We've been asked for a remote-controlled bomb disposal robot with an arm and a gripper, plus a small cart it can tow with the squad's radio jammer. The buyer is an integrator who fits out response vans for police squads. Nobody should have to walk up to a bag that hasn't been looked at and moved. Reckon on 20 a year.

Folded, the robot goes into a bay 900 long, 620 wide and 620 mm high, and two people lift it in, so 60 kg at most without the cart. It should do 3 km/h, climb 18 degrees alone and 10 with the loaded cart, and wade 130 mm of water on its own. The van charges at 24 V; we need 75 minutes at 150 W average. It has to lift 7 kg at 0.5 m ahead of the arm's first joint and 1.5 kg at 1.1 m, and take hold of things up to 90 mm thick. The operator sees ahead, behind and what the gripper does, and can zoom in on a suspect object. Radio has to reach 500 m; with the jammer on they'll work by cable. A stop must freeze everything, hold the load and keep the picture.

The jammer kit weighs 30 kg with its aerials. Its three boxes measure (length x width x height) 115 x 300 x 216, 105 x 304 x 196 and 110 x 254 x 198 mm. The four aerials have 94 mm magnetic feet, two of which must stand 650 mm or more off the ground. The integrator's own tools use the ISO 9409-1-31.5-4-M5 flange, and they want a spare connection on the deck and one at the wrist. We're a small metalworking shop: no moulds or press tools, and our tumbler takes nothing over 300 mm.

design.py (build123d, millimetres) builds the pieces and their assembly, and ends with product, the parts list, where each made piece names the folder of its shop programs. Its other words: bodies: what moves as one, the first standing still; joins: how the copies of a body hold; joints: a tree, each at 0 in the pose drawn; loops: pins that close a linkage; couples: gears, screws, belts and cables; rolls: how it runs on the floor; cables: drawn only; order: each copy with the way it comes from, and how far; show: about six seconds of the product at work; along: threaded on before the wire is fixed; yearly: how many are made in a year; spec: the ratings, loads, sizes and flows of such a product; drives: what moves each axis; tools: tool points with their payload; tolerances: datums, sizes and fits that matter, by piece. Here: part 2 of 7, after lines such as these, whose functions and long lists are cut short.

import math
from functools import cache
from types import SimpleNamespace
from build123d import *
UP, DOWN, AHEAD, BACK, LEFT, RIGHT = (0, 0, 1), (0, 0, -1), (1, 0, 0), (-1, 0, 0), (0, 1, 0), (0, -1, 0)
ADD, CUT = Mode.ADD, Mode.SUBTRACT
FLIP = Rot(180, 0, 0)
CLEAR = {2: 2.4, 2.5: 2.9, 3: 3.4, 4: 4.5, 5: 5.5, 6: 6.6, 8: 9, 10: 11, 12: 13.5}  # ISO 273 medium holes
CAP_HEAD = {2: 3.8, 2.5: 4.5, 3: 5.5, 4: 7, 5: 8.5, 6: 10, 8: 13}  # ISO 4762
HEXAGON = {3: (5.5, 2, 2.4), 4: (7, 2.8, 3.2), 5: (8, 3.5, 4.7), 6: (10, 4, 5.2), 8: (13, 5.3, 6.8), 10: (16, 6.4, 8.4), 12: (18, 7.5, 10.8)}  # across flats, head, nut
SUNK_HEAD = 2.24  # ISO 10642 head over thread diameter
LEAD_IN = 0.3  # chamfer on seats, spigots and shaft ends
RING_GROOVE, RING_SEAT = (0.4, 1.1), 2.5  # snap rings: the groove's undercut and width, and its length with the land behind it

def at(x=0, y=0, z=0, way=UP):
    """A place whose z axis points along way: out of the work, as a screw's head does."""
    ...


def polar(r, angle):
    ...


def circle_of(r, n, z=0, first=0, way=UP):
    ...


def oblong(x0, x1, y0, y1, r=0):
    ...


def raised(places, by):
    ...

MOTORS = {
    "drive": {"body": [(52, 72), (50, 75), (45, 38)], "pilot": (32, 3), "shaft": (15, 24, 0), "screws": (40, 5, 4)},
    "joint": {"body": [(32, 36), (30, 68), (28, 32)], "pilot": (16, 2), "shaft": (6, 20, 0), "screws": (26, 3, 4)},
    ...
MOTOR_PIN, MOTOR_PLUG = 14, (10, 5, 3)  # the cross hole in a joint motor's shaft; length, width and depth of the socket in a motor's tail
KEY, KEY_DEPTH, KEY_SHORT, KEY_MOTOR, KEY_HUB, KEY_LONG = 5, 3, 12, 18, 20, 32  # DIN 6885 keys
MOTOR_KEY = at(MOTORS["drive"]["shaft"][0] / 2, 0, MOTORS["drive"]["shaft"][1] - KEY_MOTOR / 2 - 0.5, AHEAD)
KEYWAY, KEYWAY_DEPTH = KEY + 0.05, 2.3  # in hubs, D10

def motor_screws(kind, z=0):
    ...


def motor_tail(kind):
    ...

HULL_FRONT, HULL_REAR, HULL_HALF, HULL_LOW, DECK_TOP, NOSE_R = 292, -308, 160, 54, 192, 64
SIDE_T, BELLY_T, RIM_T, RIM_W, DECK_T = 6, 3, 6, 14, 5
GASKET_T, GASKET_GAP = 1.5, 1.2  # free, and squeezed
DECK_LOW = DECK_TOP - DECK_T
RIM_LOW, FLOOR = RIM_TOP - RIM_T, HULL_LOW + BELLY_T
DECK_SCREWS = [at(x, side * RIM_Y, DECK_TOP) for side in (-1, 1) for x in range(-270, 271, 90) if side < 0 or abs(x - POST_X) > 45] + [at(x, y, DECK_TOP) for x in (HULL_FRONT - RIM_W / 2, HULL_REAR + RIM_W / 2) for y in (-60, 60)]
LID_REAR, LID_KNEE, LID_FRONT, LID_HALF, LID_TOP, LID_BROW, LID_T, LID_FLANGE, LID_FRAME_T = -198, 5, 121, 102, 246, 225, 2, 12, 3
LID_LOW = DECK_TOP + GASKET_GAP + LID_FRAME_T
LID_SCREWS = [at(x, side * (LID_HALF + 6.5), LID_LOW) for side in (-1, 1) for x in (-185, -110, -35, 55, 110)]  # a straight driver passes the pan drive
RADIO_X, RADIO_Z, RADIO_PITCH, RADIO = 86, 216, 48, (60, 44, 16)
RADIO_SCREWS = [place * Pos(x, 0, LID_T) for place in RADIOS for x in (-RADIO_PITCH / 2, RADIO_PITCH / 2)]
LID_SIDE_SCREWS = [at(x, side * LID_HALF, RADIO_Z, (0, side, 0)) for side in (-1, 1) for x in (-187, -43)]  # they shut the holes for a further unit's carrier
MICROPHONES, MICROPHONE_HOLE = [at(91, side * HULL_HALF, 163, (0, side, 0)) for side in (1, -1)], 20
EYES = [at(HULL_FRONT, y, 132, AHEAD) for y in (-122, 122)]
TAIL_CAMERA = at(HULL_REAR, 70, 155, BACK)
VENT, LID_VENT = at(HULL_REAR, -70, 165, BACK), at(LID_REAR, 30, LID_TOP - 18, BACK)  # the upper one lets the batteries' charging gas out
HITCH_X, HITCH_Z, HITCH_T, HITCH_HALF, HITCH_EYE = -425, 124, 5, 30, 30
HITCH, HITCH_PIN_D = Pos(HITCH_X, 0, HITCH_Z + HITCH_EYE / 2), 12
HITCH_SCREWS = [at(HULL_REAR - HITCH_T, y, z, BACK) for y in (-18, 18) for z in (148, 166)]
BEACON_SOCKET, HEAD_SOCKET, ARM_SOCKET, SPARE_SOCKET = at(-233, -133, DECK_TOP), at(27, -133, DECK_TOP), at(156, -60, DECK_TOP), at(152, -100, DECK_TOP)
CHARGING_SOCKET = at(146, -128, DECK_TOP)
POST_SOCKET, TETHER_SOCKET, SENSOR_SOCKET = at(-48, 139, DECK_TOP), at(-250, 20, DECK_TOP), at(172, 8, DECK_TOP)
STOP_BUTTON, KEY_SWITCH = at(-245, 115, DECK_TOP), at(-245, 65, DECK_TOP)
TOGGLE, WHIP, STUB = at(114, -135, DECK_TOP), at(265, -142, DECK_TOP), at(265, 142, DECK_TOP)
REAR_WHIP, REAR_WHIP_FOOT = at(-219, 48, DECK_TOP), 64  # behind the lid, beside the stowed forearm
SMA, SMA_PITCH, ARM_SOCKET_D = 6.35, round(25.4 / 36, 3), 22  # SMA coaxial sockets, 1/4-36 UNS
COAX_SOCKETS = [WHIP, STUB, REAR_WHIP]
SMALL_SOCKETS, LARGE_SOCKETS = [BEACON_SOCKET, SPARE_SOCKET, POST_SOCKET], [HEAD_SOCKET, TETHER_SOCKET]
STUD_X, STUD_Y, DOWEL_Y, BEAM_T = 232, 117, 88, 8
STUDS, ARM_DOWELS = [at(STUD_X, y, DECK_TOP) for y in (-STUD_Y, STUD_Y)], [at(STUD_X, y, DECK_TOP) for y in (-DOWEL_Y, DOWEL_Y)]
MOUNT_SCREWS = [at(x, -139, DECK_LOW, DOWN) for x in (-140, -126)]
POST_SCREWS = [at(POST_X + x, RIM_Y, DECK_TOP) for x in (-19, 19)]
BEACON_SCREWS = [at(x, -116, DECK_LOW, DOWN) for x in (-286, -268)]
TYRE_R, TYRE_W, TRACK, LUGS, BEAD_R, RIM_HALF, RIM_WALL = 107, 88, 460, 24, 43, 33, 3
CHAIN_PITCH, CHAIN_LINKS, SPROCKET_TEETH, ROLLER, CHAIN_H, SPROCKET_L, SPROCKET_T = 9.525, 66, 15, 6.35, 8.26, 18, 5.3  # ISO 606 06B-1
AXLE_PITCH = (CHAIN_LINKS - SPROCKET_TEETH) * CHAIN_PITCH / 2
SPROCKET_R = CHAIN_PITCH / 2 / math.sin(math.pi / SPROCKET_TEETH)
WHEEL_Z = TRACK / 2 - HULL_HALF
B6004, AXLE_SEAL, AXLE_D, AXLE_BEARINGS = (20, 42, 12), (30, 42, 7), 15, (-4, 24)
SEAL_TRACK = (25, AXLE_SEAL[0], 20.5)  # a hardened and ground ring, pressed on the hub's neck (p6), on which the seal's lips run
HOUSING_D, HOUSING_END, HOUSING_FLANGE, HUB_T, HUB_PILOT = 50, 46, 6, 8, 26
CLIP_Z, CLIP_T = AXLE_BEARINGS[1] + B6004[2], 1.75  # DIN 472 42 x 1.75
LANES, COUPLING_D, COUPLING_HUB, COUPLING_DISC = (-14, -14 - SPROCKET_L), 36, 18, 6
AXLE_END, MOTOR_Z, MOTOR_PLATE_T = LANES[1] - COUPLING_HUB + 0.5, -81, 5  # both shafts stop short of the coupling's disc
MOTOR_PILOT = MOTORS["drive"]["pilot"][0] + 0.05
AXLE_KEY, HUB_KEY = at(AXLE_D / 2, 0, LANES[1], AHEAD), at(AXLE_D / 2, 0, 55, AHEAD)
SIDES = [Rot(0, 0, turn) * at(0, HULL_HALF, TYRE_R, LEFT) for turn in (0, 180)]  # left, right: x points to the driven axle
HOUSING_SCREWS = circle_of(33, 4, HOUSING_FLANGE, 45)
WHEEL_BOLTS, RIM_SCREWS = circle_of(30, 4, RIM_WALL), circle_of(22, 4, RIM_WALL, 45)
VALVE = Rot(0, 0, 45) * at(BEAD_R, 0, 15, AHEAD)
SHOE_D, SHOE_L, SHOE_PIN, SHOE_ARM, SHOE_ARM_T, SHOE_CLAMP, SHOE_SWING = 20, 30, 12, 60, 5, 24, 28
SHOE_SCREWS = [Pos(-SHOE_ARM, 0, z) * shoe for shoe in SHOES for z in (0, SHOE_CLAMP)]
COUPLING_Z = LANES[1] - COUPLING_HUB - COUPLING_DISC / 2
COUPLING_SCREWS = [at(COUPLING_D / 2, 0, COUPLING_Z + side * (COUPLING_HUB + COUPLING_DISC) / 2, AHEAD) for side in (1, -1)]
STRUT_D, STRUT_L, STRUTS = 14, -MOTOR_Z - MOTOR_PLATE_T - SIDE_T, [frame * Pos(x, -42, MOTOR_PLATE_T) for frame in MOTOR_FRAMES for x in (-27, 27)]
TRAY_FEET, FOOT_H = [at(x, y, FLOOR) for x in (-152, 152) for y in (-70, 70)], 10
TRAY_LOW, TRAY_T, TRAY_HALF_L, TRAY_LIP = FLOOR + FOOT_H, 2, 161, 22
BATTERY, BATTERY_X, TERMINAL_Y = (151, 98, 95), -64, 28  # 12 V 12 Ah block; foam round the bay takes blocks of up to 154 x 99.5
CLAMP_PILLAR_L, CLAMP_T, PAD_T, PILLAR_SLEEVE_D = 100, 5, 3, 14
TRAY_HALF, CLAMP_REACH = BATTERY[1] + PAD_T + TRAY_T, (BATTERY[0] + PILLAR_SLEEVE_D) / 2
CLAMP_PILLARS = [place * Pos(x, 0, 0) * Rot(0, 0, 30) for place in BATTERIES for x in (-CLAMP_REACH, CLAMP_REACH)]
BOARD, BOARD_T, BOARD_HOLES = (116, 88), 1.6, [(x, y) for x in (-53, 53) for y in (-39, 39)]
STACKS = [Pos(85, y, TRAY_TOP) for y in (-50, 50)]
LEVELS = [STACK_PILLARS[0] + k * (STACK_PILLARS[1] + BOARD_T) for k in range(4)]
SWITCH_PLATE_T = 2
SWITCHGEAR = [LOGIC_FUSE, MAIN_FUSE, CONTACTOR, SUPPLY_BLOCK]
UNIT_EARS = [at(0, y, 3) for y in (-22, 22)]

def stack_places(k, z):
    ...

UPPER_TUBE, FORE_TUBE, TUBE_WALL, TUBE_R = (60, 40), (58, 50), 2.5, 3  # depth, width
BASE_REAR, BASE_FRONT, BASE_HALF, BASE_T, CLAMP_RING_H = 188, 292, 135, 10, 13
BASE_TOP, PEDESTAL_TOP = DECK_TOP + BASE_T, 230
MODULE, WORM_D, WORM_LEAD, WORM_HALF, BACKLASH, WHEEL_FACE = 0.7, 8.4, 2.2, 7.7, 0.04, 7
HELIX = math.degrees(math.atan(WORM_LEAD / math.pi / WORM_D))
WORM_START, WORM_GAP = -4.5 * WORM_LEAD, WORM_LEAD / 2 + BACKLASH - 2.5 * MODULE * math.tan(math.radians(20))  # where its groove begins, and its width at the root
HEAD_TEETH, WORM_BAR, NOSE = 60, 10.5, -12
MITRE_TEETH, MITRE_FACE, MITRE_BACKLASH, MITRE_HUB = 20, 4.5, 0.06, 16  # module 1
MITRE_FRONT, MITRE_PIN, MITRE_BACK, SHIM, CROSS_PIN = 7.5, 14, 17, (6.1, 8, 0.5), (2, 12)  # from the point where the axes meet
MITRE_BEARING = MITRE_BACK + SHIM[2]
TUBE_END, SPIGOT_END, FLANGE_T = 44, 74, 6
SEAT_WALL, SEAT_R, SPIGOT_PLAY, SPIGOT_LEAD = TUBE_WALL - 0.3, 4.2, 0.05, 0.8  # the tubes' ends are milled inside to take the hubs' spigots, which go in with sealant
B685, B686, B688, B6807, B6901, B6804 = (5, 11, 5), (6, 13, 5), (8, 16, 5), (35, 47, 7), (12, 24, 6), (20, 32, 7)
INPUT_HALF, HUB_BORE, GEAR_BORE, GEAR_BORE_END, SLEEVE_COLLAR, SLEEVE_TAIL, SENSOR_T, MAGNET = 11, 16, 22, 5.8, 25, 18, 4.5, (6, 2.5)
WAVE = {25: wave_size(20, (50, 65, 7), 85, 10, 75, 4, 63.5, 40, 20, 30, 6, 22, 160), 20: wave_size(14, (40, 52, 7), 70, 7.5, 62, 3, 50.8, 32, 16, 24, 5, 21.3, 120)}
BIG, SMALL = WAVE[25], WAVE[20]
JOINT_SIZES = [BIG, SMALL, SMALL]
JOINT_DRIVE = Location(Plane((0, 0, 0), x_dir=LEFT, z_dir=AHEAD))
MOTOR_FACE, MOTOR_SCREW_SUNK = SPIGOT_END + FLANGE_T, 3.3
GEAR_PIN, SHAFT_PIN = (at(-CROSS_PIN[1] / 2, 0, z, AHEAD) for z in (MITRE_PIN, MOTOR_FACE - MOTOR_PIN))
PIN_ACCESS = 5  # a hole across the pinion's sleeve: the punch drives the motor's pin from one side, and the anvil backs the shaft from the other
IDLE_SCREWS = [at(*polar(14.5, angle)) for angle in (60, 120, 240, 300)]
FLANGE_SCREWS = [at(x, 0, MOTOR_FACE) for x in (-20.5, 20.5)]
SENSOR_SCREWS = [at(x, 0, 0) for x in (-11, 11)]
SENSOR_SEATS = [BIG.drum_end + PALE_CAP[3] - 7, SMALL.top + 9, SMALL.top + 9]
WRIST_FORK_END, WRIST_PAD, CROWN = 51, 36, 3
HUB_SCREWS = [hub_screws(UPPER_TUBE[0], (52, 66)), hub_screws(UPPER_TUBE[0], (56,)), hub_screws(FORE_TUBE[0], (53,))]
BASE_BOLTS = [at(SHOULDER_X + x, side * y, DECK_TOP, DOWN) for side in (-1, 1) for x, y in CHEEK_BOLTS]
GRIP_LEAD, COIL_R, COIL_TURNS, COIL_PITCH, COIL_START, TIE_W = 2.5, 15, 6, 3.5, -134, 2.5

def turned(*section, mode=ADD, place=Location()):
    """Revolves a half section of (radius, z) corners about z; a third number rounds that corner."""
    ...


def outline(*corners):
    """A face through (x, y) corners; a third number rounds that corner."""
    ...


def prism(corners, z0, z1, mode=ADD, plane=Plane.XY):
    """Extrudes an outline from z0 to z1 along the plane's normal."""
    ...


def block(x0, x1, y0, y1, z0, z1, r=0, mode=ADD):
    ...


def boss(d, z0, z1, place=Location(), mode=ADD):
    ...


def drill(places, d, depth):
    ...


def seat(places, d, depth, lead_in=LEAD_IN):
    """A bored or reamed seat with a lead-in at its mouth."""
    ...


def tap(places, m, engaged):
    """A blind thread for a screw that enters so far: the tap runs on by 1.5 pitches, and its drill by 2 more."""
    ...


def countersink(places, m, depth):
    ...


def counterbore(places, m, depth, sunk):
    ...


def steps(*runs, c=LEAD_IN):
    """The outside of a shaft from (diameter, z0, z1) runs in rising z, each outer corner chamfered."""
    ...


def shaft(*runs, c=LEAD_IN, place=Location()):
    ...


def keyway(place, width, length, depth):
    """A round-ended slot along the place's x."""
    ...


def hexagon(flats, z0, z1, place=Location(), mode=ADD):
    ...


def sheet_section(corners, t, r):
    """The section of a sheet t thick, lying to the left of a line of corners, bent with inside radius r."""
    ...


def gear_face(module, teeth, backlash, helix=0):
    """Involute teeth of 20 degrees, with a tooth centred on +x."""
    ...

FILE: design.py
@cache
def make_sunk_screw(m, length):  # ISO 10642
    with BuildPart() as screw:
        turned((0, -length), (0.4 * m, -length), (m / 2, 0.1 * m - length), (m / 2, (1 - SUNK_HEAD) * m / 2), (SUNK_HEAD * m / 2, 0), (0, 0))
        hexagon(0.62 * m, -0.45 * m, 0, mode=CUT)
    return screw.part


@cache
def make_bolt(m, length):  # ISO 4017
    with BuildPart() as bolt:
        shaft((m, -length, 1), c=0.1 * m)
        hexagon(HEXAGON[m][0], 0, HEXAGON[m][1])
    return bolt.part


@cache
def make_set_screw(m, length):  # ISO 4026
    with BuildPart() as screw:
        shaft((m, -length, 0), c=0.12 * m)
        hexagon(m / 2, -0.4 * length, 0, mode=CUT)
    return screw.part


@cache
def make_nut(m, height=None):  # ISO 4032, or with its height ISO 4035
    with BuildPart() as nut:
        hexagon(HEXAGON[m][0], 0, height or HEXAGON[m][2])
        boss(m, 0, 2 * m, mode=CUT)
    return nut.part


@cache
def make_lock_nut(m):  # ISO 7040
    flats, _, height = HEXAGON[m]
    with BuildPart() as nut:
        hexagon(flats, 0, height)
        turned((0, height), (0.47 * flats, height), (0.47 * flats, height + 0.3 * m, 0.1 * m), (0, height + 0.3 * m))
        boss(m, 0, 2 * m, mode=CUT)
    return nut.part


@cache
def make_wing_nut(m):  # DIN 315
    with BuildPart() as nut:
        turned((0, 0), (m, 0), (0.8 * m, 1.3 * m), (0, 1.3 * m))
        for side in (-1, 1):
            prism([(side * 0.7 * m, 0.3 * m), (side * 1.7 * m, 0.9 * m), (side * 2.5 * m, 2.2 * m, 0.3 * m), (side * 1.6 * m, 2.7 * m, 0.3 * m), (side * 0.7 * m, 1.25 * m)], -0.2 * m, 0.2 * m, plane=Plane.XZ)
        boss(m, 0, 3 * m, mode=CUT)
    return nut.part


@cache
def make_ring(bore, outside, width):  # washers, spacers, seals and bearing rings, without lips or balls
    with BuildPart() as ring:
        boss(outside, 0, width)
        boss(bore, 0, width, mode=CUT)
    return ring.part


def make_inner_ring(bore, outside, width):
    return make_ring(bore, bore + 0.32 * (outside - bore), width)


def make_outer_ring(bore, outside, width):
    return make_ring(bore + 0.34 * (outside - bore), outside, width)


@cache
def make_open_ring(groove, outside, thickness, gap):  # snap rings and DIN 6799 E-clips, open toward +x
    with BuildPart() as ring:
        add(make_ring(groove, outside, thickness))
        block(0, outside, -gap / 2, gap / 2, 0, thickness, mode=CUT)
    return ring.part


def make_snap_ring(d):
    return make_open_ring(d - RING_GROOVE[0], d + 2.2, RING_GROOVE[1] - 0.1, 2)


def ring_seat(d, z):
    """The runs of a shaft beyond a bearing that ends at z: a snap ring's groove and the land behind it."""
    return (d - RING_GROOVE[0], z, z + RING_GROOVE[1]), (d, z + RING_GROOVE[1], z + RING_SEAT)


@cache
def make_pin(d, length):  # ISO 2338, ISO 8734, ISO 8752
    with BuildPart() as pin:
        shaft((d, 0, length), c=0.1 * d)
    return pin.part


@cache
def make_key(width, length):  # DIN 6885 A, lying along x on z = 0
    with BuildPart() as key:
        with BuildSketch():
            SlotOverall(length, width)
        extrude(amount=width)
    return key.part


@cache
def make_o_ring(bore, cord):
    with BuildPart() as ring:
        Torus((bore + cord) / 2, cord / 2)
    return ring.part


@cache
def make_pillar(m, length):  # hexagon standoff with a stud below and a thread above
    with BuildPart() as pillar:
        hexagon(HEXAGON[m][0], 0, length)
        boss(m, -2 * m, 0)
        drill([at(z=length)], m, min(length - 1, 2.5 * m))
    return pillar.part


@cache
def make_grommet(bore, hole, wall):  # pushed into a wall whose face is z = 0
    with BuildPart() as grommet:
        shaft((hole, -wall, 0), (hole + 3, 0, 1.5))
        boss(bore, -wall, 1.5, mode=CUT)
    return grommet.part


@cache
def make_socket(m):  # circular panel socket, screwed into a tapped wall whose face is z = 0
    with BuildPart() as socket:
        shaft((m, -8, 0), (m + 4, 0, 2.5), (m, 2.5, 12))
        drill([at(z=12)], m - 3, 9)
        block(-1, 1, m / 2 - 2.5, m / 2 - 1, 3, 12)  # key
    return socket.part


@cache
def make_plug(m):  # circular cable plug with its coupling ring, in the socket's frame
    with BuildPart() as plug:
        turned((0, 3), (m / 2 - 2.7, 3), (m / 2 - 2.7, 12), (m / 2, 12), (m / 2, 4), (m / 2 + 2, 4), (m / 2 + 2, 10), (m / 2 + 1.4, 11), (m / 2 + 2, 12), (m / 2 + 2, 17),
               (m / 2, 18), (m / 2, 2 * m - 4), (m / 2 - 2, 2 * m), (m / 2 - 2, 2.6 * m), (0, 2.6 * m))
    return plug.part


@cache
def make_socket_cap(m):
    with BuildPart() as cap:
        shaft((m + 3, 4, 16), c=1)
        boss(m, 4, 12, mode=CUT)
    return cap.part


PLUG_OUTLINE = [*oblong(-MOTOR_PLUG[0] / 2, MOTOR_PLUG[0] / 2, -MOTOR_PLUG[1] / 2, MOTOR_PLUG[1] / 2)[:3], (1.5 - MOTOR_PLUG[0] / 2, MOTOR_PLUG[1] / 2)]  # the slanted end keys it


@cache
def make_motor_plug():  # half in its socket
    with BuildPart() as plug:
        prism(PLUG_OUTLINE, -MOTOR_PLUG[2], MOTOR_PLUG[2])
    return plug.part


@cache
def make_angled_plug():  # its lead leaves toward +x
    with BuildPart() as plug:
        prism(PLUG_OUTLINE, -MOTOR_PLUG[2], MOTOR_PLUG[2] + 2)
        block(-2, 2, 0, MOTOR_PLUG[1] / 2 + 1.2, 0.3, MOTOR_PLUG[2] + 1)  # the latch's tab
    return plug.part


@cache
def make_motor_tie(d):  # round a motor and the lead that lies along it at +x
    lead = Pos((d + GRIP_LEAD) / 2, 0, 0)
    with BuildPart() as tie:
        boss(d + 1.6, 0, TIE_W)
        boss(GRIP_LEAD + 1.6, 0, TIE_W, lead)
        block(-d / 2 - 3, -d / 2, -2, 2, -0.7, TIE_W + 0.7)
        boss(d, 0, TIE_W, mode=CUT)
        keyway(lead * Pos(-GRIP_LEAD, 0, TIE_W), GRIP_LEAD, 3 * GRIP_LEAD, TIE_W)
    return tie.part


@cache
def make_motor(kind):  # front face on z = 0, body below
    m = MOTORS[kind]
    with BuildPart() as motor:
        ends = [-sum(length for _, length in m["body"][:k]) for k in range(len(m["body"]) + 1)]
        shaft(*[(d, ends[k + 1], ends[k]) for k, (d, _) in enumerate(m["body"])][::-1], (m["pilot"][0], 0, m["pilot"][1]))
        drill([at(z=m["pilot"][1])], m["shaft"][0] + 0.1, m["pilot"][1] + 10)
        drill(motor_screws(kind), m["screws"][1], 2.5 * m["screws"][1])
        if kind != "drive":
            prism(PLUG_OUTLINE, -MOTOR_PLUG[2], 0, CUT, Plane(motor_tail(kind)))
    return motor.part


@cache
def make_motor_shaft(kind):  # with a flat, a cross hole or a keyway toward +x
    d, length, flat = MOTORS[kind]["shaft"]
    with BuildPart() as spindle:
        shaft((d, -10, length))
        if flat:
            block(flat, d, -d, d, MOTORS[kind]["pilot"][1] + 3, length, mode=CUT)
        elif kind == "joint":
            drill([at(d / 2, 0, MOTOR_PIN, AHEAD)], CROSS_PIN[0], d)
        else:
            keyway(MOTOR_KEY, KEY, KEY_MOTOR, KEY_DEPTH)
    return spindle.part


# ---- Hull ----
@cache
def make_hull_side():  # lies as the left one does; z = 0 is its outer face
    top, low = TYRE_R - RIM_LOW, TYRE_R - HULL_LOW
    with BuildPart() as side:
        prism([(HULL_REAR, top), (HULL_FRONT, top), (HULL_FRONT, low, NOSE_R), (HULL_REAR, low, NOSE_R)], -SIDE_T, 0)
        axles = [Pos(k * AXLE_PITCH, 0, 0) for k in (-1, 0, 1)]
        seat(axles, HOUSING_D, SIDE_T, 2 * LEAD_IN)  # bored after welding; the chamfer leads the O-ring in
        drill([axle * Pos(0, 0, -HOUSING_FLANGE) * screw for axle in axles for screw in HOUSING_SCREWS], 5, SIDE_T)
        drill([SIDES[0].inverse() * screw for screw in raised(SHOE_SCREWS[:4], -SHOE_ARM_T)], 6, SIDE_T)
        drill([SIDES[0].inverse() * MICROPHONES[0]], MICROPHONE_HOLE, SIDE_T)
    return side.part


BELLY_LINE = [(HULL_REAR, RIM_LOW), (HULL_REAR, HULL_LOW), (HULL_FRONT, HULL_LOW), (HULL_FRONT, RIM_LOW)]


@cache
def make_belly():
    with BuildPart() as belly:
        prism(sheet_section(BELLY_LINE, BELLY_T, NOSE_R - BELLY_T), SIDE_T - HULL_HALF, HULL_HALF - SIDE_T, plane=Plane.XZ)
        drill(EYES + raised(HITCH_SCREWS, -HITCH_T), CLEAR[6], BELLY_T)
        drill([TAIL_CAMERA], 19.2, BELLY_T)
        drill([VENT], 12.2, BELLY_T)
    return belly.part


def hull_frame(thickness):
    block(HULL_REAR, HULL_FRONT, -HULL_HALF, HULL_HALF, 0, thickness, 1)
    block(HULL_REAR + RIM_W, HULL_FRONT - RIM_W, RIM_W - HULL_HALF, HULL_HALF - RIM_W, 0, thickness, 3, CUT)


@cache
def make_hull_rim():
    with BuildPart() as rim:
        hull_frame(RIM_T)
        drill(raised(DECK_SCREWS + POST_SCREWS, RIM_T - DECK_TOP), 5, RIM_T)
    return rim.part


@cache
def make_deck_gasket():
    with BuildPart() as gasket:
        hull_frame(GASKET_T)
        drill(raised(DECK_SCREWS + POST_SCREWS, GASKET_T - DECK_TOP), CLEAR[5], GASKET_T)
    return gasket.part


def hatch(z0, z1):
    block(LID_REAR + 5, LID_FRONT - 5, LID_T - LID_HALF, LID_HALF - LID_T, z0, z1, 6, CUT)


@cache
def make_deck():
    with BuildPart() as deck:
        block(HULL_REAR, HULL_FRONT, -HULL_HALF, HULL_HALF, DECK_LOW, DECK_TOP, 1)
        hatch(DECK_LOW, DECK_TOP)
        countersink(DECK_SCREWS, 5, DECK_T)
        drill(raised(LID_SCREWS, DECK_TOP - LID_LOW), 4, DECK_T)
        drill(MOUNT_SCREWS + BEACON_SCREWS + POST_SCREWS, CLEAR[5], DECK_T)
        drill([TOGGLE], 6, DECK_T)
        drill(COAX_SOCKETS, SMA, DECK_T)
        drill(STUDS, CLEAR[8], DECK_T)
        drill(ARM_DOWELS, 6.2, DECK_T)
        for places, d in (([SENSOR_SOCKET], 8), ([*SMALL_SOCKETS, CHARGING_SOCKET], 12), (LARGE_SOCKETS, 16), ([ARM_SOCKET], ARM_SOCKET_D), ([STOP_BUTTON], 16.2), ([KEY_SWITCH], 22.3)):
            drill(places, d, DECK_T)
    return deck.part


@cache
def make_deck_beam():  # carries the arm's studs; it is seal-welded all round, and so shuts the deck's stud and dowel holes from below
    with BuildPart() as beam:
        block(-18, 18, RIM_W + 8 - HULL_HALF, HULL_HALF - RIM_W - 8, 0, BEAM_T, 4)
        drill([at(0, y, BEAM_T) for y in (-STUD_Y, STUD_Y)], 8, BEAM_T)
    return beam.part


LID_LINE = [(LID_FRONT, LID_LOW), (LID_FRONT, LID_BROW), (LID_KNEE, LID_TOP), (LID_REAR, LID_TOP), (LID_REAR, LID_LOW)]


@cache
def make_lid_top():
    with BuildPart() as top:
        prism(sheet_section(LID_LINE, LID_T, LID_T), LID_T - LID_HALF, LID_HALF - LID_T, plane=Plane.XZ)
        drill([LID_VENT], 12.2, LID_T)
    return top.part


@cache
def make_lid_side():
    with BuildPart() as side:
        prism([LID_LINE[0], *[(*corner, 2 * LID_T) for corner in LID_LINE[1:-1]], LID_LINE[-1]], 0, LID_T)
        drill([at(place.position.X, RADIO_Z, LID_T) for place in RADIO_SCREWS[:2] + LID_SIDE_SCREWS[:2]], CLEAR[3], LID_T)
    return side.part


def lid_frame(thickness):
    block(LID_REAR - LID_FLANGE, LID_FRONT + LID_FLANGE, -LID_HALF - LID_FLANGE, LID_HALF + LID_FLANGE, 0, thickness, 6)
    hatch(0, thickness)
    drill(raised(LID_SCREWS, thickness - LID_LOW), CLEAR[4], thickness)


@cache
def make_lid_frame():
    with BuildPart() as frame:
        lid_frame(LID_FRAME_T)
    return frame.part


@cache
def make_lid_gasket():
    with BuildPart() as gasket:
        lid_frame(GASKET_T)
    return gasket.part


@cache
def make_motor_plate():  # in the motor's frame, y downward; its pilot is bored after welding, in line with the axle's seat
    floor = TYRE_R - FLOOR
    with BuildPart() as plate:
        prism([(-76, floor), (-18, floor), (38, 14, 12), (38, -53, 10), (-36, -53, 10)], 0, MOTOR_PLATE_T)
        drill([at(z=MOTOR_PLATE_T)], MOTOR_PILOT, MOTOR_PLATE_T)
        countersink(motor_screws("drive", MOTOR_PLATE_T), 5, MOTOR_PLATE_T)
    return plate.part


@cache
def make_motor_strut():  # two tie a motor plate to the hull's side
    with BuildPart() as strut:
        boss(STRUT_D, 0, STRUT_L)
    return strut.part


@cache
def make_tray_foot():
    with BuildPart() as foot:
        shaft((16, 0, FOOT_H))
        drill([at(z=FOOT_H)], 5, FOOT_H)
    return foot.part


@cache
def make_microphone_cover():
    with BuildPart() as cover:
        shaft((MICROPHONE_HOLE - 0.1, -SIDE_T, 0), (32, 0, 3), c=0.5)
        drill([at(z=-SIDE_T, way=DOWN)], 17.1, SIDE_T)
        drill(circle_of(9.5, 6, 3), 6.5, 1.5)
        drill([at(z=3)], 3.5, 3)
    return cover.part


HITCH_LINE = [(HULL_REAR, 177), (HULL_REAR, HITCH_Z - HITCH_T), (HITCH_X - 16, HITCH_Z - HITCH_T)][::-1]


@cache
def make_hitch_bracket():
    with BuildPart() as bracket:
        prism(sheet_section(HITCH_LINE, HITCH_T, HITCH_T + 1), -HITCH_HALF, HITCH_HALF, plane=Plane.XZ)
        for side in (-1, 1):
            prism([(HITCH_X - 16, side * 12), (HITCH_X + 70, side * HITCH_HALF), (HITCH_X - 16, side * HITCH_HALF)], 0, HITCH_Z, CUT)
        drill([at(HITCH_X, 0, HITCH_Z)], 8.3, HITCH_T)
        drill(HITCH_SCREWS, CLEAR[6], HITCH_T)
    return bracket.part


@cache
def make_hitch_pin():  # stands on the bracket, and is shorter than the eye's ball, which the wing nut clamps; threads M8 at both ends
    with BuildPart() as pin:
        shaft((8, -HITCH_T - 12, 0), (HITCH_PIN_D - 0.05, 0, HITCH_EYE - 1), (8, HITCH_EYE - 1, HITCH_EYE + 15), c=0.5)
    return pin.part


@cache
def make_eye_bolt():
    with BuildPart() as eye:
        shaft((6, -12, 0), (12, 0, 3))
        with Locations(at(z=11.5, way=RIGHT)):
            Torus(8.5, 2.3)
    return eye.part


@cache
def make_panel_unit(thread, behind, head, height):  # a round unit on a panel whose face is z = 0
    with BuildPart() as part:
        shaft((thread, -behind, 0), (head, 0, height), c=0.6)
    return part.part


@cache
def make_panel_nut(thread):
    with BuildPart() as nut:
        hexagon(thread + 4, 0, 4)
        boss(thread, 0, 4, mode=CUT)
    return nut.part


@cache
def make_stop_button():
    with BuildPart() as button:
        turned((0, -34), (7.5, -34), (7.5, -14), (8, -14), (8, 0), (10, 0), (10, 5), (7, 5), (7, 13), (15, 13), (15, 25, 3), (6, 27), (0, 27))
    return button.part


@cache
def make_key_switch():
    with BuildPart() as switch:
        shaft((20, -42, -16), (22, -16, 0), (30, 0, 9), (19, 9, 17), c=0.6)
        block(-10, 10, -1.2, 1.2, 17, 40)
    return switch.part


@cache
def make_toggle_switch():  # under its sealing boot, screwed into the deck
    with BuildPart() as switch:
        turned((0, -16), (3, -16), (3, 0), (6, 0), (6, 7), (3, 10), (2.5, 15), (4, 17, 1), (4, 22, 2), (0, 22))
    return switch.part


@cache
def make_coax_socket():  # SMA, on a panel whose face is z = 0
    with BuildPart() as socket:
        shaft((SMA, -6, 0), (9.5, 0, 2), (SMA, 2, 8))
        drill([at(z=8)], 4.6, 2)
    return socket.part


def coax_plug(d, height):
    """An antenna's foot, which screws on a coaxial socket."""
    shaft((d, 2.5, height))
    boss(SMA, 2.5, 8, mode=CUT)


@cache
def make_whip():
    with BuildPart() as whip:
        coax_plug(12, 50)
        turned((0, 50), (5.5, 50), (4, 56), (3.2, 80), (2.2, 84), (2, 160), (3, 162), (3, 169, 2), (0, 169))
    return whip.part


@cache
def make_rear_whip():
    with BuildPart() as whip:
        coax_plug(9, REAR_WHIP_FOOT)
        turned((0, -2), (1.5, -2), (1.5, 54), (2.5, 56), (2.5, 69, 2), (0, 69), place=Pos(0, 0, REAR_WHIP_FOOT) * Rot(0, -6, 0))
    return whip.part


@cache
def make_stub_antenna():
    with BuildPart() as stub:
        coax_plug(10, 10)
        turned((0, 10), (3, 10), (3, 42, 2), (0, 42))
    return stub.part


@cache
def make_radio():  # screwed to the lid's side
    length, depth, height = RADIO
    with BuildPart() as radio:
        block(-length / 2, length / 2, -height / 2, height / 2, -depth, 0, 2)
        drill([at(x) for x in (-RADIO_PITCH / 2, RADIO_PITCH / 2)], 3, 8)
    return radio.part


# ---- Wheels, axles and chains ----
@cache
def make_axle_housing():
    bore = B6004[1] / 2
    with BuildPart() as housing:
        turned((18, -SIDE_T), *steps((HOUSING_D - 0.05, -SIDE_T, 0), (78, 0, HOUSING_FLANGE), (HOUSING_D, HOUSING_FLANGE, HOUSING_END), c=0.5),
               (bore + 0.5, HOUSING_END), (bore, HOUSING_END - 0.5), (bore, AXLE_BEARINGS[0]), (18, AXLE_BEARINGS[0]))
        boss(44.5, CLIP_Z, CLIP_Z + CLIP_T + 0.1, mode=CUT)  # circlip groove
        turned(*oblong(HOUSING_D / 2 - 1.15, HOUSING_D / 2, -4, -2), mode=CUT)  # O-ring groove
        drill(HOUSING_SCREWS, CLEAR[5], HOUSING_FLANGE)
    return housing.part


@cache
def make_circlip():
    with BuildPart() as clip:
        boss(44.5, 0, CLIP_T)
        boss(38, 0, CLIP_T, Pos(1, 0, 0), CUT)
        block(0, 25, -5, 5, 0, CLIP_T, mode=CUT)
    return clip.part


@cache
def make_axle():
    inner, outer = AXLE_BEARINGS
    end = WHEEL_Z + RIM_WALL - 0.5
    with BuildPart() as axle:
        shaft((AXLE_D - 0.02, AXLE_END, LANES[0]), (B6004[0], LANES[0], inner + B6004[2]), (25, inner + B6004[2], outer), (B6004[0], outer, CLIP_Z - 0.5), (AXLE_D - 0.02, CLIP_Z - 0.5, end), c=0.5)
        keyway(AXLE_KEY, KEY, KEY_LONG, KEY_DEPTH)
        keyway(HUB_KEY, KEY, KEY_HUB, KEY_DEPTH)
        tap([at(z=end)], 6, 14)
    return axle.part


def keyed_bore(z0, z1):
    boss(AXLE_D, z0, z1, mode=CUT)
    block(0, AXLE_D / 2 + KEYWAY_DEPTH, -KEYWAY / 2, KEYWAY / 2, z0, z1, mode=CUT)


@cache
def make_wheel_hub():
    face = WHEEL_Z - RIM_WALL
    with BuildPart() as hub:
        shaft((SEAL_TRACK[0] + 0.03, CLIP_Z, face - HUB_T), (72, face - HUB_T, face), (HUB_PILOT - 0.05, face, WHEEL_Z + RIM_WALL), c=0.5)
        keyed_bore(CLIP_Z, WHEEL_Z + RIM_WALL)
        drill(raised(WHEEL_BOLTS, face - RIM_WALL), 6, HUB_T)
        drill(raised(RIM_SCREWS, face - RIM_WALL), 10.5, HUB_T)  # shrouds the rim's nuts: no spanner gets at them while the wheel is on
    return hub.part


@cache
def make_seal_track():  # its chamfer leads the lips on
    bore, outside, length = SEAL_TRACK
    with BuildPart() as ring:
        shaft((outside, 0, length), c=0.5)
        boss(bore, 0, length, mode=CUT)
    return ring.part


@cache
def make_inner_rim_half():  # four screws of their own hold the halves together when the wheel bolts are out
    inside = BEAD_R - RIM_WALL
    with BuildPart() as rim:
        turned((HUB_PILOT / 2, 0), (BEAD_R, 0), (BEAD_R, RIM_HALF - RIM_WALL), (BEAD_R + 5, RIM_HALF - RIM_WALL), (BEAD_R + 5, RIM_HALF - 1), (BEAD_R + 4, RIM_HALF),
               (inside + 2, RIM_HALF), (inside, RIM_HALF - 2), (inside, RIM_WALL, 1), (HUB_PILOT / 2, RIM_WALL))
        drill(WHEEL_BOLTS, CLEAR[6], RIM_WALL)
        drill(RIM_SCREWS, CLEAR[5], RIM_WALL)
    return rim.part


@cache
def make_rim_half():  # only the outer half has the valve's hole, chamfered toward the tube
    with BuildPart() as rim:
        add(make_inner_rim_half())
        seat([VALVE], 9, RIM_WALL + 1, 0.8)
    return rim.part


def both_sides(half):
    return [*half, *[(c[0], -c[1], *c[2:]) for c in half[::-1]]]


TYRE_INSIDE = [(BEAD_R, 22), (BEAD_R + 8, 23), (62, 36), (78, 35), (90, 26), (94, 12)]
LUG = [(17, 0.8), (8, 0.8), (-3, 15), (-11, 32), (-13, 46), (-2, 46), (0, 34), (7, 18)]  # round the tyre, across it


@cache
def make_tyre():
    half, bead = TYRE_W / 2, RIM_HALF - RIM_WALL
    with BuildPart() as lug:
        prism([(85, 0), (TYRE_R - 1.2, 0), (TYRE_R - 0.2, 14), (104.5, 28), (100, half - 4), (96, half - 1), (85, half - 1)], -20, 20, plane=Plane.XZ)
        prism(LUG, 60, 2 * TYRE_R, Mode.INTERSECT, Plane.YZ)
    with BuildPart() as tyre:
        turned(*both_sides([(BEAD_R, bead), (BEAD_R + 5.5, bead), (BEAD_R + 7, bead + 6), (66, half + 1, 25), (90, half - 4), (96.5, 31), (TYRE_R - 6.5, 12)]))
        for k, row in enumerate((lug.part, lug.part.mirror(Plane.XY))):
            with PolarLocations(0, LUGS, 2 + k * 180 / LUGS):
                add(row)
        turned(*both_sides(TYRE_INSIDE), mode=CUT)
    return tyre.part


@cache
def make_inner_tube():
    with BuildPart() as tube:
        turned(*both_sides(TYRE_INSIDE))
        turned(*both_sides([(r + (1 if r < 70 else -0.8), z - 1) for r, z in TYRE_INSIDE]), mode=CUT)
        boss(8, -14, 0.5, VALVE)
        boss(7, 11, 34, Rot(0, 0, 45) * Pos(BEAD_R - 11, 0, 0))
    return tube.part


@cache
def make_sprocket():  # teeth on z = 0, a gap and the keyway toward +x
    tip, gap = SPROCKET_R + 1.9, 0.51 * ROLLER
    with BuildPart() as sprocket:
        with BuildSketch():
            Circle(tip)
            with PolarLocations(SPROCKET_R, SPROCKET_TEETH):
                Circle(gap, mode=CUT)
                add(outline((-1.2, -3), (3, -4.6), (3, 4.6), (-1.2, 3)), mode=CUT)
        extrude(amount=SPROCKET_T)
        boss(34, SPROCKET_T, SPROCKET_L)
        keyed_bore(0, SPROCKET_L)
        drill([SPROCKET_SCREW * Pos(0, 0, 1)], 5, 9)
    return sprocket.part


SPROCKET_SCREW = at(17, 0, 11.5, AHEAD)


@cache
def make_chain():  # round the middle sprocket and one along +y, and its plates are drawn as two bands
    run, wrap = AXLE_PITCH / CHAIN_PITCH, SPROCKET_TEETH / 2
    pins = []
    for k in range(CHAIN_LINKS):
        lap, s = divmod(k, run + wrap)
        x, y = (SPROCKET_R, s * CHAIN_PITCH) if s < run else tuple(Vector(0, AXLE_PITCH) + Vector(polar(SPROCKET_R, (s - run) * 360 / SPROCKET_TEETH)))[:2]
        pins.append((-x, AXLE_PITCH - y) if lap else (x, y))
    with BuildPart() as chain:
        with BuildSketch(Plane.XY.offset(-5.4), Plane.XY.offset(2.9)):
            with Locations((0, AXLE_PITCH / 2)):
                SlotCenterToCenter(AXLE_PITCH, 2 * SPROCKET_R + CHAIN_H, rotation=90)
                SlotCenterToCenter(AXLE_PITCH, 2 * SPROCKET_R - CHAIN_H, rotation=90, mode=CUT)
        extrude(amount=2.5)
        with Locations(*pins):
            Cylinder(ROLLER / 2, 12)
    return chain.part


@cache
def make_chain_shoe():
    with BuildPart() as shoe:
        shaft((SHOE_D, 0, SHOE_L), c=0.5)
        boss(SHOE_PIN + 0.2, 0, SHOE_L, mode=CUT)
    return shoe.part


@cache
def make_shoe_arm():  # about its pivot, y up
    half, top = SHOE_ARM_T / 2, SHOE_CLAMP + 8
    with BuildPart() as arm:
        prism([(-8, -9, 8), (SHOE_ARM + 9, -9, 8), (SHOE_ARM + 9, 9, 8), (9, 9, 8), (9, top, 8), (-24, top, 8)], -half, half)
        drill([at(z=half)], CLEAR[6], SHOE_ARM_T)
        drill([at(SHOE_ARM, 0, half)], 8.2, SHOE_ARM_T)
        with BuildSketch():
            SlotArc(Edge.make_circle(SHOE_CLAMP, start_angle=90, end_angle=90 + SHOE_SWING), CLEAR[6])
        extrude(amount=half, both=True, mode=CUT)
    return arm.part

@cache
def make_shoe_pin():  # plug-welded into the arm from behind
    with BuildPart() as pin:
        shaft((8, 2 - SHOE_ARM_T, 0), (SHOE_PIN, 0, SHOE_L + 0.2), *ring_seat(SHOE_PIN, SHOE_L + 0.2))
    return pin.part


@cache
def make_coupling():
    near, far = COUPLING_Z + COUPLING_DISC / 2, COUPLING_Z - COUPLING_DISC / 2
    with BuildPart() as coupling:
        shaft((COUPLING_D, far - COUPLING_HUB, far), (COUPLING_D - 3, far, near), (COUPLING_D, near, near + COUPLING_HUB), c=0.5)
        keyed_bore(far - COUPLING_HUB, far)
        keyed_bore(near, near + COUPLING_HUB)
        drill(raised(COUPLING_SCREWS, 1), 5, 10)
    return coupling.part


KEY_TOP = AXLE_D / 2 - KEY_DEPTH + KEY


# ---- Equipment tray ----
TRAY_LINE = [(-TRAY_HALF, TRAY_LIP), (-TRAY_HALF, 0), (TRAY_HALF, 0), (TRAY_HALF, TRAY_LIP)]


@cache
def make_tray():
    with BuildPart() as tray:
        prism(sheet_section(TRAY_LINE, TRAY_T, TRAY_T), -TRAY_HALF_L, TRAY_HALF_L, plane=Plane.YZ)
        drill(raised(TRAY_FEET, TRAY_T - FLOOR), CLEAR[5], TRAY_T)
        drill(raised(CLAMP_PILLARS, -TRAY_LOW), CLEAR[4], TRAY_T)
        drill(stack_places(0, -TRAY_LOW) + stack_places(1, -TRAY_LOW), CLEAR[3], TRAY_T)
    return tray.part


@cache
def make_battery():
    length, width, height = BATTERY
    with BuildPart() as battery:
        block(-length / 2, length / 2, -width / 2, width / 2, 0, height, 4)
        for y in (-TERMINAL_Y, TERMINAL_Y):
            block(length / 2 - 20, length / 2 - 8, y - 3.2, y + 3.2, height, height + 5)
    return battery.part


@cache
def make_battery_clamp():
    with BuildPart() as clamp:
        block(-CLAMP_REACH - 8, CLAMP_REACH + 8, -14, 14, 0, CLAMP_T, 5)
        drill([at(x, 0, CLAMP_T) for x in (-CLAMP_REACH, CLAMP_REACH)], CLEAR[4], CLAMP_T)
    return clamp.part


@cache
def make_battery_mat():
    with BuildPart() as mat:
        block(-BATTERY[0] / 2 + 3, BATTERY[0] / 2 - 3, -BATTERY[1] / 2 + 5, BATTERY[1] / 2 - 5, 0, PAD_T, 2)
    return mat.part


@cache
def make_battery_pad():
    with BuildPart() as pad:
        block(-60, 60, -14, 14, 0, PAD_T, 2)
    return pad.part


@cache
def make_battery_strip():
    with BuildPart() as strip:
        block(-60, 60, -7, 7, 0, PAD_T, 2)
    return strip.part


def stack_plate(thickness):
    block(-BOARD[0] / 2, BOARD[0] / 2, -BOARD[1] / 2, BOARD[1] / 2, 0, thickness, 2)
    drill([at(x, y, thickness) for x, y in BOARD_HOLES], 3.2, thickness)


def bare_board():
    with BuildPart() as board:
        stack_plate(BOARD_T)
    return board.part


@cache
def make_bridge_board():
    return bare_board()


@cache
def make_joint_board():
    return bare_board()


@cache
def make_controller_board():
    return bare_board()


@cache
def make_switch_plate():
    with BuildPart() as plate:
        stack_plate(SWITCH_PLATE_T)
        drill([(STACKS[0] * Pos(0, 0, LEVELS[-1])).inverse() * place * ear * Pos(0, 0, -3) for place in SWITCHGEAR for ear in UNIT_EARS], CLEAR[4], SWITCH_PLATE_T)
    return plate.part


@cache
def make_eared_unit(length, height):  # contactor, fuse holders, supply block
    with BuildPart() as part:
        block(-6, 6, -28, 28, 0, 3, 3)
        block(-length / 2, length / 2, -16, 16, 0, height, 2)
        drill(UNIT_EARS, CLEAR[4], 3)
        for y in (-8, 8):
            boss(5, height, height + 5, Pos(0, y, 0))
    return part.part


UNIT_SCREWS = [place * ear for place in SWITCHGEAR for ear in UNIT_EARS]


# ---- Worm stage of the camera head ----
def worm(end):
    """A single-start worm whose rear bearing straddles z = end, and takes the thrust both ways between a shoulder and a snap ring."""
    root, tip = WORM_D / 2 - 1.25 * MODULE, WORM_D / 2 + MODULE
    width = lambda r: WORM_GAP / 2 + (r - root) * math.tan(math.radians(20))
    with BuildPart() as part:
        shaft((B685[0], NOSE - B685[2], NOSE), (2 * root - 0.15, NOSE, -WORM_HALF), (2 * tip, -WORM_HALF, WORM_HALF), (2 * root - 0.15, WORM_HALF, -NOSE), (WORM_BAR, -NOSE, end - 3), (B688[0], end - 3, end + 2),
              *ring_seat(B688[0], end + 2))
        groove = Plane.XZ * outline(*[(r, WORM_START + side * width(r)) for r, side in ((root, -1), (tip + 0.1, -1), (tip + 0.1, 1), (root, 1))])
        turn = Solid.sweep(groove, Wire([Edge.make_helix(WORM_LEAD, WORM_LEAD, WORM_D / 2, (0, 0, WORM_START))]), is_frenet=True)
        for k in range(9):
            add(turn.moved(Pos(0, 0, k * WORM_LEAD)), mode=CUT)
        drill([at(z=end + 2 + RING_SEAT)], 4.02, 16 + RING_SEAT)
        drill([at(6, 0, end - 7, AHEAD)], 3, 6)
    return part.part


def worm_teeth(teeth):
    twist = math.degrees(WHEEL_FACE * math.tan(math.radians(HELIX)) / (MODULE * teeth / 2))
    face = Pos(0, 0, -WHEEL_FACE / 2) * Rot(0, 0, -twist / 2) * gear_face(MODULE, teeth, BACKLASH, HELIX)
    add(Solid.extrude_linear_with_rotation(face, (0, 0, 0), (0, 0, WHEEL_FACE), twist))


def worm_bore(frame, end):
    drill([frame * Pos(0, 0, end)], B685[1], end - NOSE + B685[2] + 0.6)  # the nose bearing floats
    drill([frame * Pos(0, 0, end)], 11.6, end - NOSE - 1)
    seat([frame * Pos(0, 0, end)], B688[1], 3)


def motor_seat(kind, end, place=Location()):
    """The plate between a worm and its motor: half of the bearing's seat, the motor's pilot and its sunk screws."""
    m = MOTORS[kind]["screws"][1]
    seat([place * at(z=end, way=DOWN)], B688[1], 2)
    drill([place * at(z=end, way=DOWN)], MOTORS[kind]["pilot"][0] + 0.05, FLANGE_T)
    counterbore([place * Rot(0, 0, 90) * screw * FLIP for screw in motor_screws(kind, end)], m, FLANGE_T, 4)


# ---- Mitre stage of the pitch joints ----
def cross_hole(pin):
    boss(CROSS_PIN[0], -CROSS_PIN[1], 2 * CROSS_PIN[1], pin, CUT)


def mitre_gap(scale):
    """The gap toward +x between two straight bevel teeth of 20 degrees: involutes on the back cone, scaled about the apex."""
    cone = MITRE_TEETH / math.sqrt(2)
    base, back = cone * math.cos(math.radians(20)), Plane((0, 0, MITRE_TEETH), x_dir=(1, 0, -1), z_dir=(1, 0, 1))
    involute = lambda r: math.tan(math.acos(min(1, base / r))) - math.acos(min(1, base / r))
    half = lambda r: math.degrees((math.pi / 4 + MITRE_BACKLASH / 2) / cone - involute(cone) + involute(r))
    flanks = [[back.from_local_coords(polar(r, side * half(r))) * scale for r in (cone - 1.25, base, cone, cone + 1.3)] for side in (-1, 1)]
    return Wire([*[Edge.make_line(*flank[:2]) for flank in flanks], *[Edge.make_three_point_arc(*flank[1:]) for flank in flanks], *[Edge.make_line(flanks[0][k], flanks[1][k]) for k in (0, -1)]])


@cache
def make_mitre_gear():  # the apex of its cones at the origin
    heel = Vector(MITRE_TEETH / 2, MITRE_TEETH / 2) + Vector(polar(1, -45))
    toe = 1 - MITRE_FACE * math.sqrt(2) / MITRE_TEETH
    with BuildPart() as gear:
        turned((0, MITRE_FRONT), (MITRE_TEETH * toe - MITRE_FRONT, MITRE_FRONT), (heel.X * toe, heel.Y * toe), (heel.X, heel.Y), (MITRE_HUB / 2, MITRE_TEETH - MITRE_HUB / 2), (MITRE_HUB / 2, MITRE_BACK), (0, MITRE_BACK))
        with PolarLocations(0, MITRE_TEETH):
            add(Solid.make_loft([mitre_gap(toe - 0.1), mitre_gap(1.1)], True), mode=CUT)
        boss(B686[0] + 0.02, 0, MITRE_BACK, mode=CUT)
        cross_hole(GEAR_PIN)
    return gear.part


@cache
def make_pinion_shaft():  # its tail is pinned on the motor's shaft, which carries it
    shoulder, tail = MITRE_BEARING + B686[2], MOTOR_FACE - MOTORS["joint"]["shaft"][1] - 1
    with BuildPart() as part:
        shaft((B686[0], MITRE_FRONT, shoulder), (8, shoulder, tail - 3), (CROSS_PIN[1], tail - 3, SPIGOT_END))
        seat([at(z=SPIGOT_END)], MOTORS["joint"]["shaft"][0] + 0.02, SPIGOT_END - tail)
        cross_hole(GEAR_PIN)
        cross_hole(SHAFT_PIN)
    return part.part


@cache
def make_pinion_sleeve():  # carries the pinion's bearing and centres the motor flange on the hub
    with BuildPart() as sleeve:
        shaft((GEAR_BORE - 0.03, MITRE_BEARING, SPIGOT_END - 2), (SLEEVE_COLLAR - 0.4, SPIGOT_END - 2, SPIGOT_END), (SLEEVE_TAIL - 0.03, SPIGOT_END, SPIGOT_END + 2))
        boss(11, 0, MOTOR_FACE, mode=CUT)
        boss(14, 50, MOTOR_FACE, mode=CUT)
        seat([at(z=MITRE_BEARING, way=DOWN)], B686[1], B686[2])
        boss(PIN_ACCESS, -GEAR_BORE, GEAR_BORE, SHAFT_PIN, CUT)
    return sleeve.part


def input_shaft(s):  # the washer is screwed down on its end, and keeps the wave generator on the flat with a little play
    with BuildPart() as part:
        shaft((B686[0], -MITRE_BEARING - B686[2], s.drum_end))
        block(2.5, 4, -4, 4, s.seat + 0.2, s.drum_end, mode=CUT)
        cross_hole(FLIP * GEAR_PIN)
        tap([at(z=s.drum_end)], 3, 7.5)
    return part.part


@cache
def make_shoulder_input_shaft():
    return input_shaft(BIG)


@cache
def make_input_shaft():
    return input_shaft(SMALL)


@cache
def make_motor_flange():  # in the pinion's frame; its corners are cut away for the leads
    with BuildPart() as flange:
        prism(both_sides([(-26, 6, 4), (-13, 16, 4), (13, 16, 4), (26, 6, 4)]), SPIGOT_END, MOTOR_FACE)
        seat([at(z=SPIGOT_END, way=DOWN)], SLEEVE_TAIL, 2.5)
        seat([at(z=MOTOR_FACE)], MOTORS["joint"]["pilot"][0] + 0.02, FLANGE_T)
        counterbore([screw * FLIP for screw in motor_screws("joint", SPIGOT_END)], 3, FLANGE_T, MOTOR_SCREW_SUNK)
        drill(FLANGE_SCREWS, CLEAR[4], FLANGE_T)
    return flange.part


# ---- Pitch joints ----
def hub(k, radius, tube):
    s, half_depth = JOINT_SIZES[k], tube[0] / 2
    with BuildPart() as part:
        boss(2 * radius, -s.half, s.half)
        if radius > half_depth:
            corner = math.sqrt(radius ** 2 - half_depth ** 2)
            for side in (-1, 1):
                prism([(0, 0), polar(radius, side * 68), (corner + 9, side * half_depth, 12), (TUBE_END, side * half_depth), (TUBE_END, 0)], -s.half, s.half)
        else:
            block(0, TUBE_END, -half_depth, half_depth, -s.half, s.half)
        y, z = (size / 2 - SEAT_WALL - SPIGOT_PLAY for size in tube)
        prism(oblong(-y, y, -z, z, SEAT_R + 0.3), TUBE_END, SPIGOT_END, plane=Plane.YZ)
        chamfer(part.faces().sort_by(Axis.X)[-1].edges(), SPIGOT_LEAD)
        seat([at(z=s.half)], HUB_BORE, 2 * s.half)
        seat([at(z=-s.half, way=DOWN)], GEAR_BORE, s.half - 5.5)
        seat([JOINT_DRIVE * at(z=SPIGOT_END - 2)], GEAR_BORE, SPIGOT_END - 2 - GEAR_BORE_END)
        drill([JOINT_DRIVE * at(z=SPIGOT_END)], SLEEVE_COLLAR, 2)
        tap(raised(s.out_screws, s.half), s.out_screw, s.out_length - s.ring_top + s.half)
        drill(raised(s.dowels, s.half), s.dowel, s.dowel_depth + 0.5)
        tap([FLIP * p for p in raised(IDLE_SCREWS, s.half)], 3, 5)
        tap([JOINT_DRIVE * p for p in raised(FLANGE_SCREWS, -FLANGE_T)], 4, 6)
        tap(raised(HUB_SCREWS[k], -SEAT_WALL - SPIGOT_PLAY), 5, 7.8)
        if k == 1:
            block(62, SPIGOT_END + 5, 5, 23, -z, 3.4 - z, 3, CUT)  # way for the sensor's lead
    return part.part


@cache
def make_shoulder_hub():
    return hub(0, 38, UPPER_TUBE)


@cache
def make_elbow_hub():
    return hub(1, UPPER_TUBE[0] / 2, UPPER_TUBE)


@cache
def make_wrist_hub():
    return hub(2, FORE_TUBE[0] / 2, FORE_TUBE)


def trunnion_body(s, pilot, start, bearing, *beyond):
    shaft((pilot - 0.02, start, s.half), (bearing[0], s.half, s.top - 2), (bearing[0] + 3.5, s.top - 2, s.top), *beyond)


def drive_trunnion(s):
    with BuildPart() as part:
        trunnion_body(s, HUB_BORE, INPUT_HALF, s.bearing, (s.bore - 0.02, s.top, s.top + 3))
        seat([at(z=INPUT_HALF, way=DOWN)], B686[1], B686[2])
        boss(9, 0, s.seat, mode=CUT)
        drill(raised(s.out_screws, s.top), CLEAR[s.out_screw], s.top - s.half)
        drill(raised(s.short_screws, s.top), s.out_screw, s.top - s.half)
        drill(raised(s.dowels, s.top), s.dowel, s.top - s.half)
    return part.part


def idle_trunnion(s, sensor_seat):  # its nose holds the sensor's magnet
    nose = sensor_seat - SENSOR_T - 1
    with BuildPart() as part:
        trunnion_body(s, GEAR_BORE, s.half - 2.5, B6807, (12, s.top, nose))
        boss(MITRE_HUB + 2, 0, MITRE_BEARING, mode=CUT)
        seat([at(z=MITRE_BEARING, way=DOWN)], B686[1], B686[2])
        boss(9, 0, MITRE_BEARING + B686[2] + 0.7, mode=CUT)
        drill([at(z=nose)], MAGNET[0] + 0.1, MAGNET[1])
        drill(raised(IDLE_SCREWS, s.top), CLEAR[3], s.top - s.half)
    return part.part


@cache
def make_shoulder_drive_trunnion():
    return drive_trunnion(BIG)


@cache
def make_drive_trunnion():
    return drive_trunnion(SMALL)


@cache
def make_shoulder_idle_trunnion():
    return idle_trunnion(BIG, SENSOR_SEATS[0])


@cache
def make_idle_trunnion():
    return idle_trunnion(SMALL, SENSOR_SEATS[1])


def clamp_ring(s):  # spreads the screws' load on the flexspline
    with BuildPart() as ring:
        boss(s.boss + 2, 0, 2)
        boss(s.bore - 2, 0, 2, mode=CUT)
        drill(raised(s.out_holes, 2), CLEAR[s.out_screw], 2)
    return ring.part


@cache
def make_shoulder_clamp_ring():
    return clamp_ring(BIG)


@cache
def make_clamp_ring():
    return clamp_ring(SMALL)


@cache
def make_flexspline(size):
    s = WAVE[size]
    r, t = 0.4965 * s.pitch_d, 0.012 * s.pitch_d
    with BuildPart() as cup:
        turned((s.bore / 2, s.top), (s.boss / 2, s.top), (s.boss / 2, s.top + t), (r - 3 * t, s.top + t), (r - t / 2, s.top + 4 * t), (r - t / 2, s.seat - t), (r, s.seat), (r, s.spline_top), (r - 1.5 * t, s.spline_top),
               (r - 1.5 * t, s.top + 4.5 * t), (r - 3.5 * t, s.top + 2 * t), (s.boss / 2, s.top + 2 * t), (s.boss / 2, s.top + s.boss_t), (s.bore / 2, s.top + s.boss_t))
        drill(raised(s.out_holes, s.top + s.boss_t), CLEAR[s.out_screw], s.boss_t)
    return cup.part


@cache
def make_circular_spline(size):
    s = WAVE[size]
    with BuildPart() as ring:
        shaft((s.outside, s.seat, s.spline_top), c=0.5)
        boss(1.002 * s.pitch_d, s.seat, s.spline_top, mode=CUT)
        drill(raised(s.cap_screws + s.spline_screws, s.spline_top), CLEAR[s.screw], s.width)
    return ring.part


@cache
def make_wave_generator(size):  # with a D bore
    s = WAVE[size]
    with BuildPart() as plug:
        shaft((0.95 * s.pitch_d, s.seat + 0.3, s.spline_top - 0.3), (18, s.spline_top - 0.3, s.drum_end))
        turned(*oblong(0.38 * s.pitch_d, 0.44 * s.pitch_d, s.spline_top - 2, s.spline_top), mode=CUT)
        with BuildSketch(Plane.XY.offset(s.seat)):
            Circle(B686[0] / 2)
            add(outline(*oblong(2.5, 4, -4, 4)), mode=CUT)
        extrude(amount=s.width + 2, mode=CUT)
    return plug.part


def drive_bores(s):
    boss(s.bearing[1] - 4, s.half, s.top, mode=CUT)
    seat([at(z=s.top - 2)], s.bearing[1], s.bearing[2])
    boss(s.bearing[1] + 2, s.top - 2, s.seat, mode=CUT)
    seat([at(z=s.drum_end)], s.outside, s.drum_end - s.seat)
    tap(raised(s.cap_screws + s.spline_screws, s.seat), s.screw, 2.7 * s.screw)


def idle_bores(s, face):
    boss(B6807[1] - 4, -s.half, -face, mode=CUT)
    seat([at(z=-face, way=DOWN)], B6807[1], face - s.half - 2)


def gear_cap(s, crown):  # the cap on a strain wave gear, with pockets for the screw heads under it
    with BuildPart() as cap:
        shaft((s.outside - 0.06, s.spline_top, s.drum_end), (s.outside + 3, s.drum_end, s.cap_top), (12, s.cap_top, s.cap_top + crown), c=0.5)
        boss(1.04 * s.pitch_d, s.spline_top, s.spline_top + 1, mode=CUT)
        boss(22, s.spline_top, s.drum_end + 2.8, mode=CUT)
        drill([p * FLIP for p in raised(s.spline_screws, s.spline_top)], CAP_HEAD[s.screw] + 0.5, s.screw + 0.4)
        countersink(raised(s.cap_screws, s.cap_top), s.screw, s.cap_top - s.spline_top)
        drill([at(z=s.cap_top + crown)], 4, crown + 3)  # grease hole
    return cap.part


@cache
def make_shoulder_gear_cap():
    return gear_cap(BIG, CROWN)


@cache
def make_gear_cap():
    return gear_cap(SMALL, CROWN)


@cache
def make_angle_sensor():  # stands on z = 0 and looks along +z
    with BuildPart() as sensor:
        block(-15, 15, -7, 7, 0, SENSOR_T, 4)
        counterbore(raised(SENSOR_SCREWS, SENSOR_T), 2.5, SENSOR_T, 2.7)
    return sensor.part


# ---- Pedestal and shoulder ----
@cache
def make_base_plate():
    with BuildPart() as plate:
        block(BASE_REAR, BASE_FRONT, -BASE_HALF, BASE_HALF, DECK_TOP, BASE_TOP, 3)
        drill(raised(STUDS, BASE_T), CLEAR[8], BASE_T)
        drill(raised(ARM_DOWELS, BASE_T), 6, BASE_T)
        counterbore(BASE_BOLTS, 6, BASE_T, 6.5)
    return plate.part
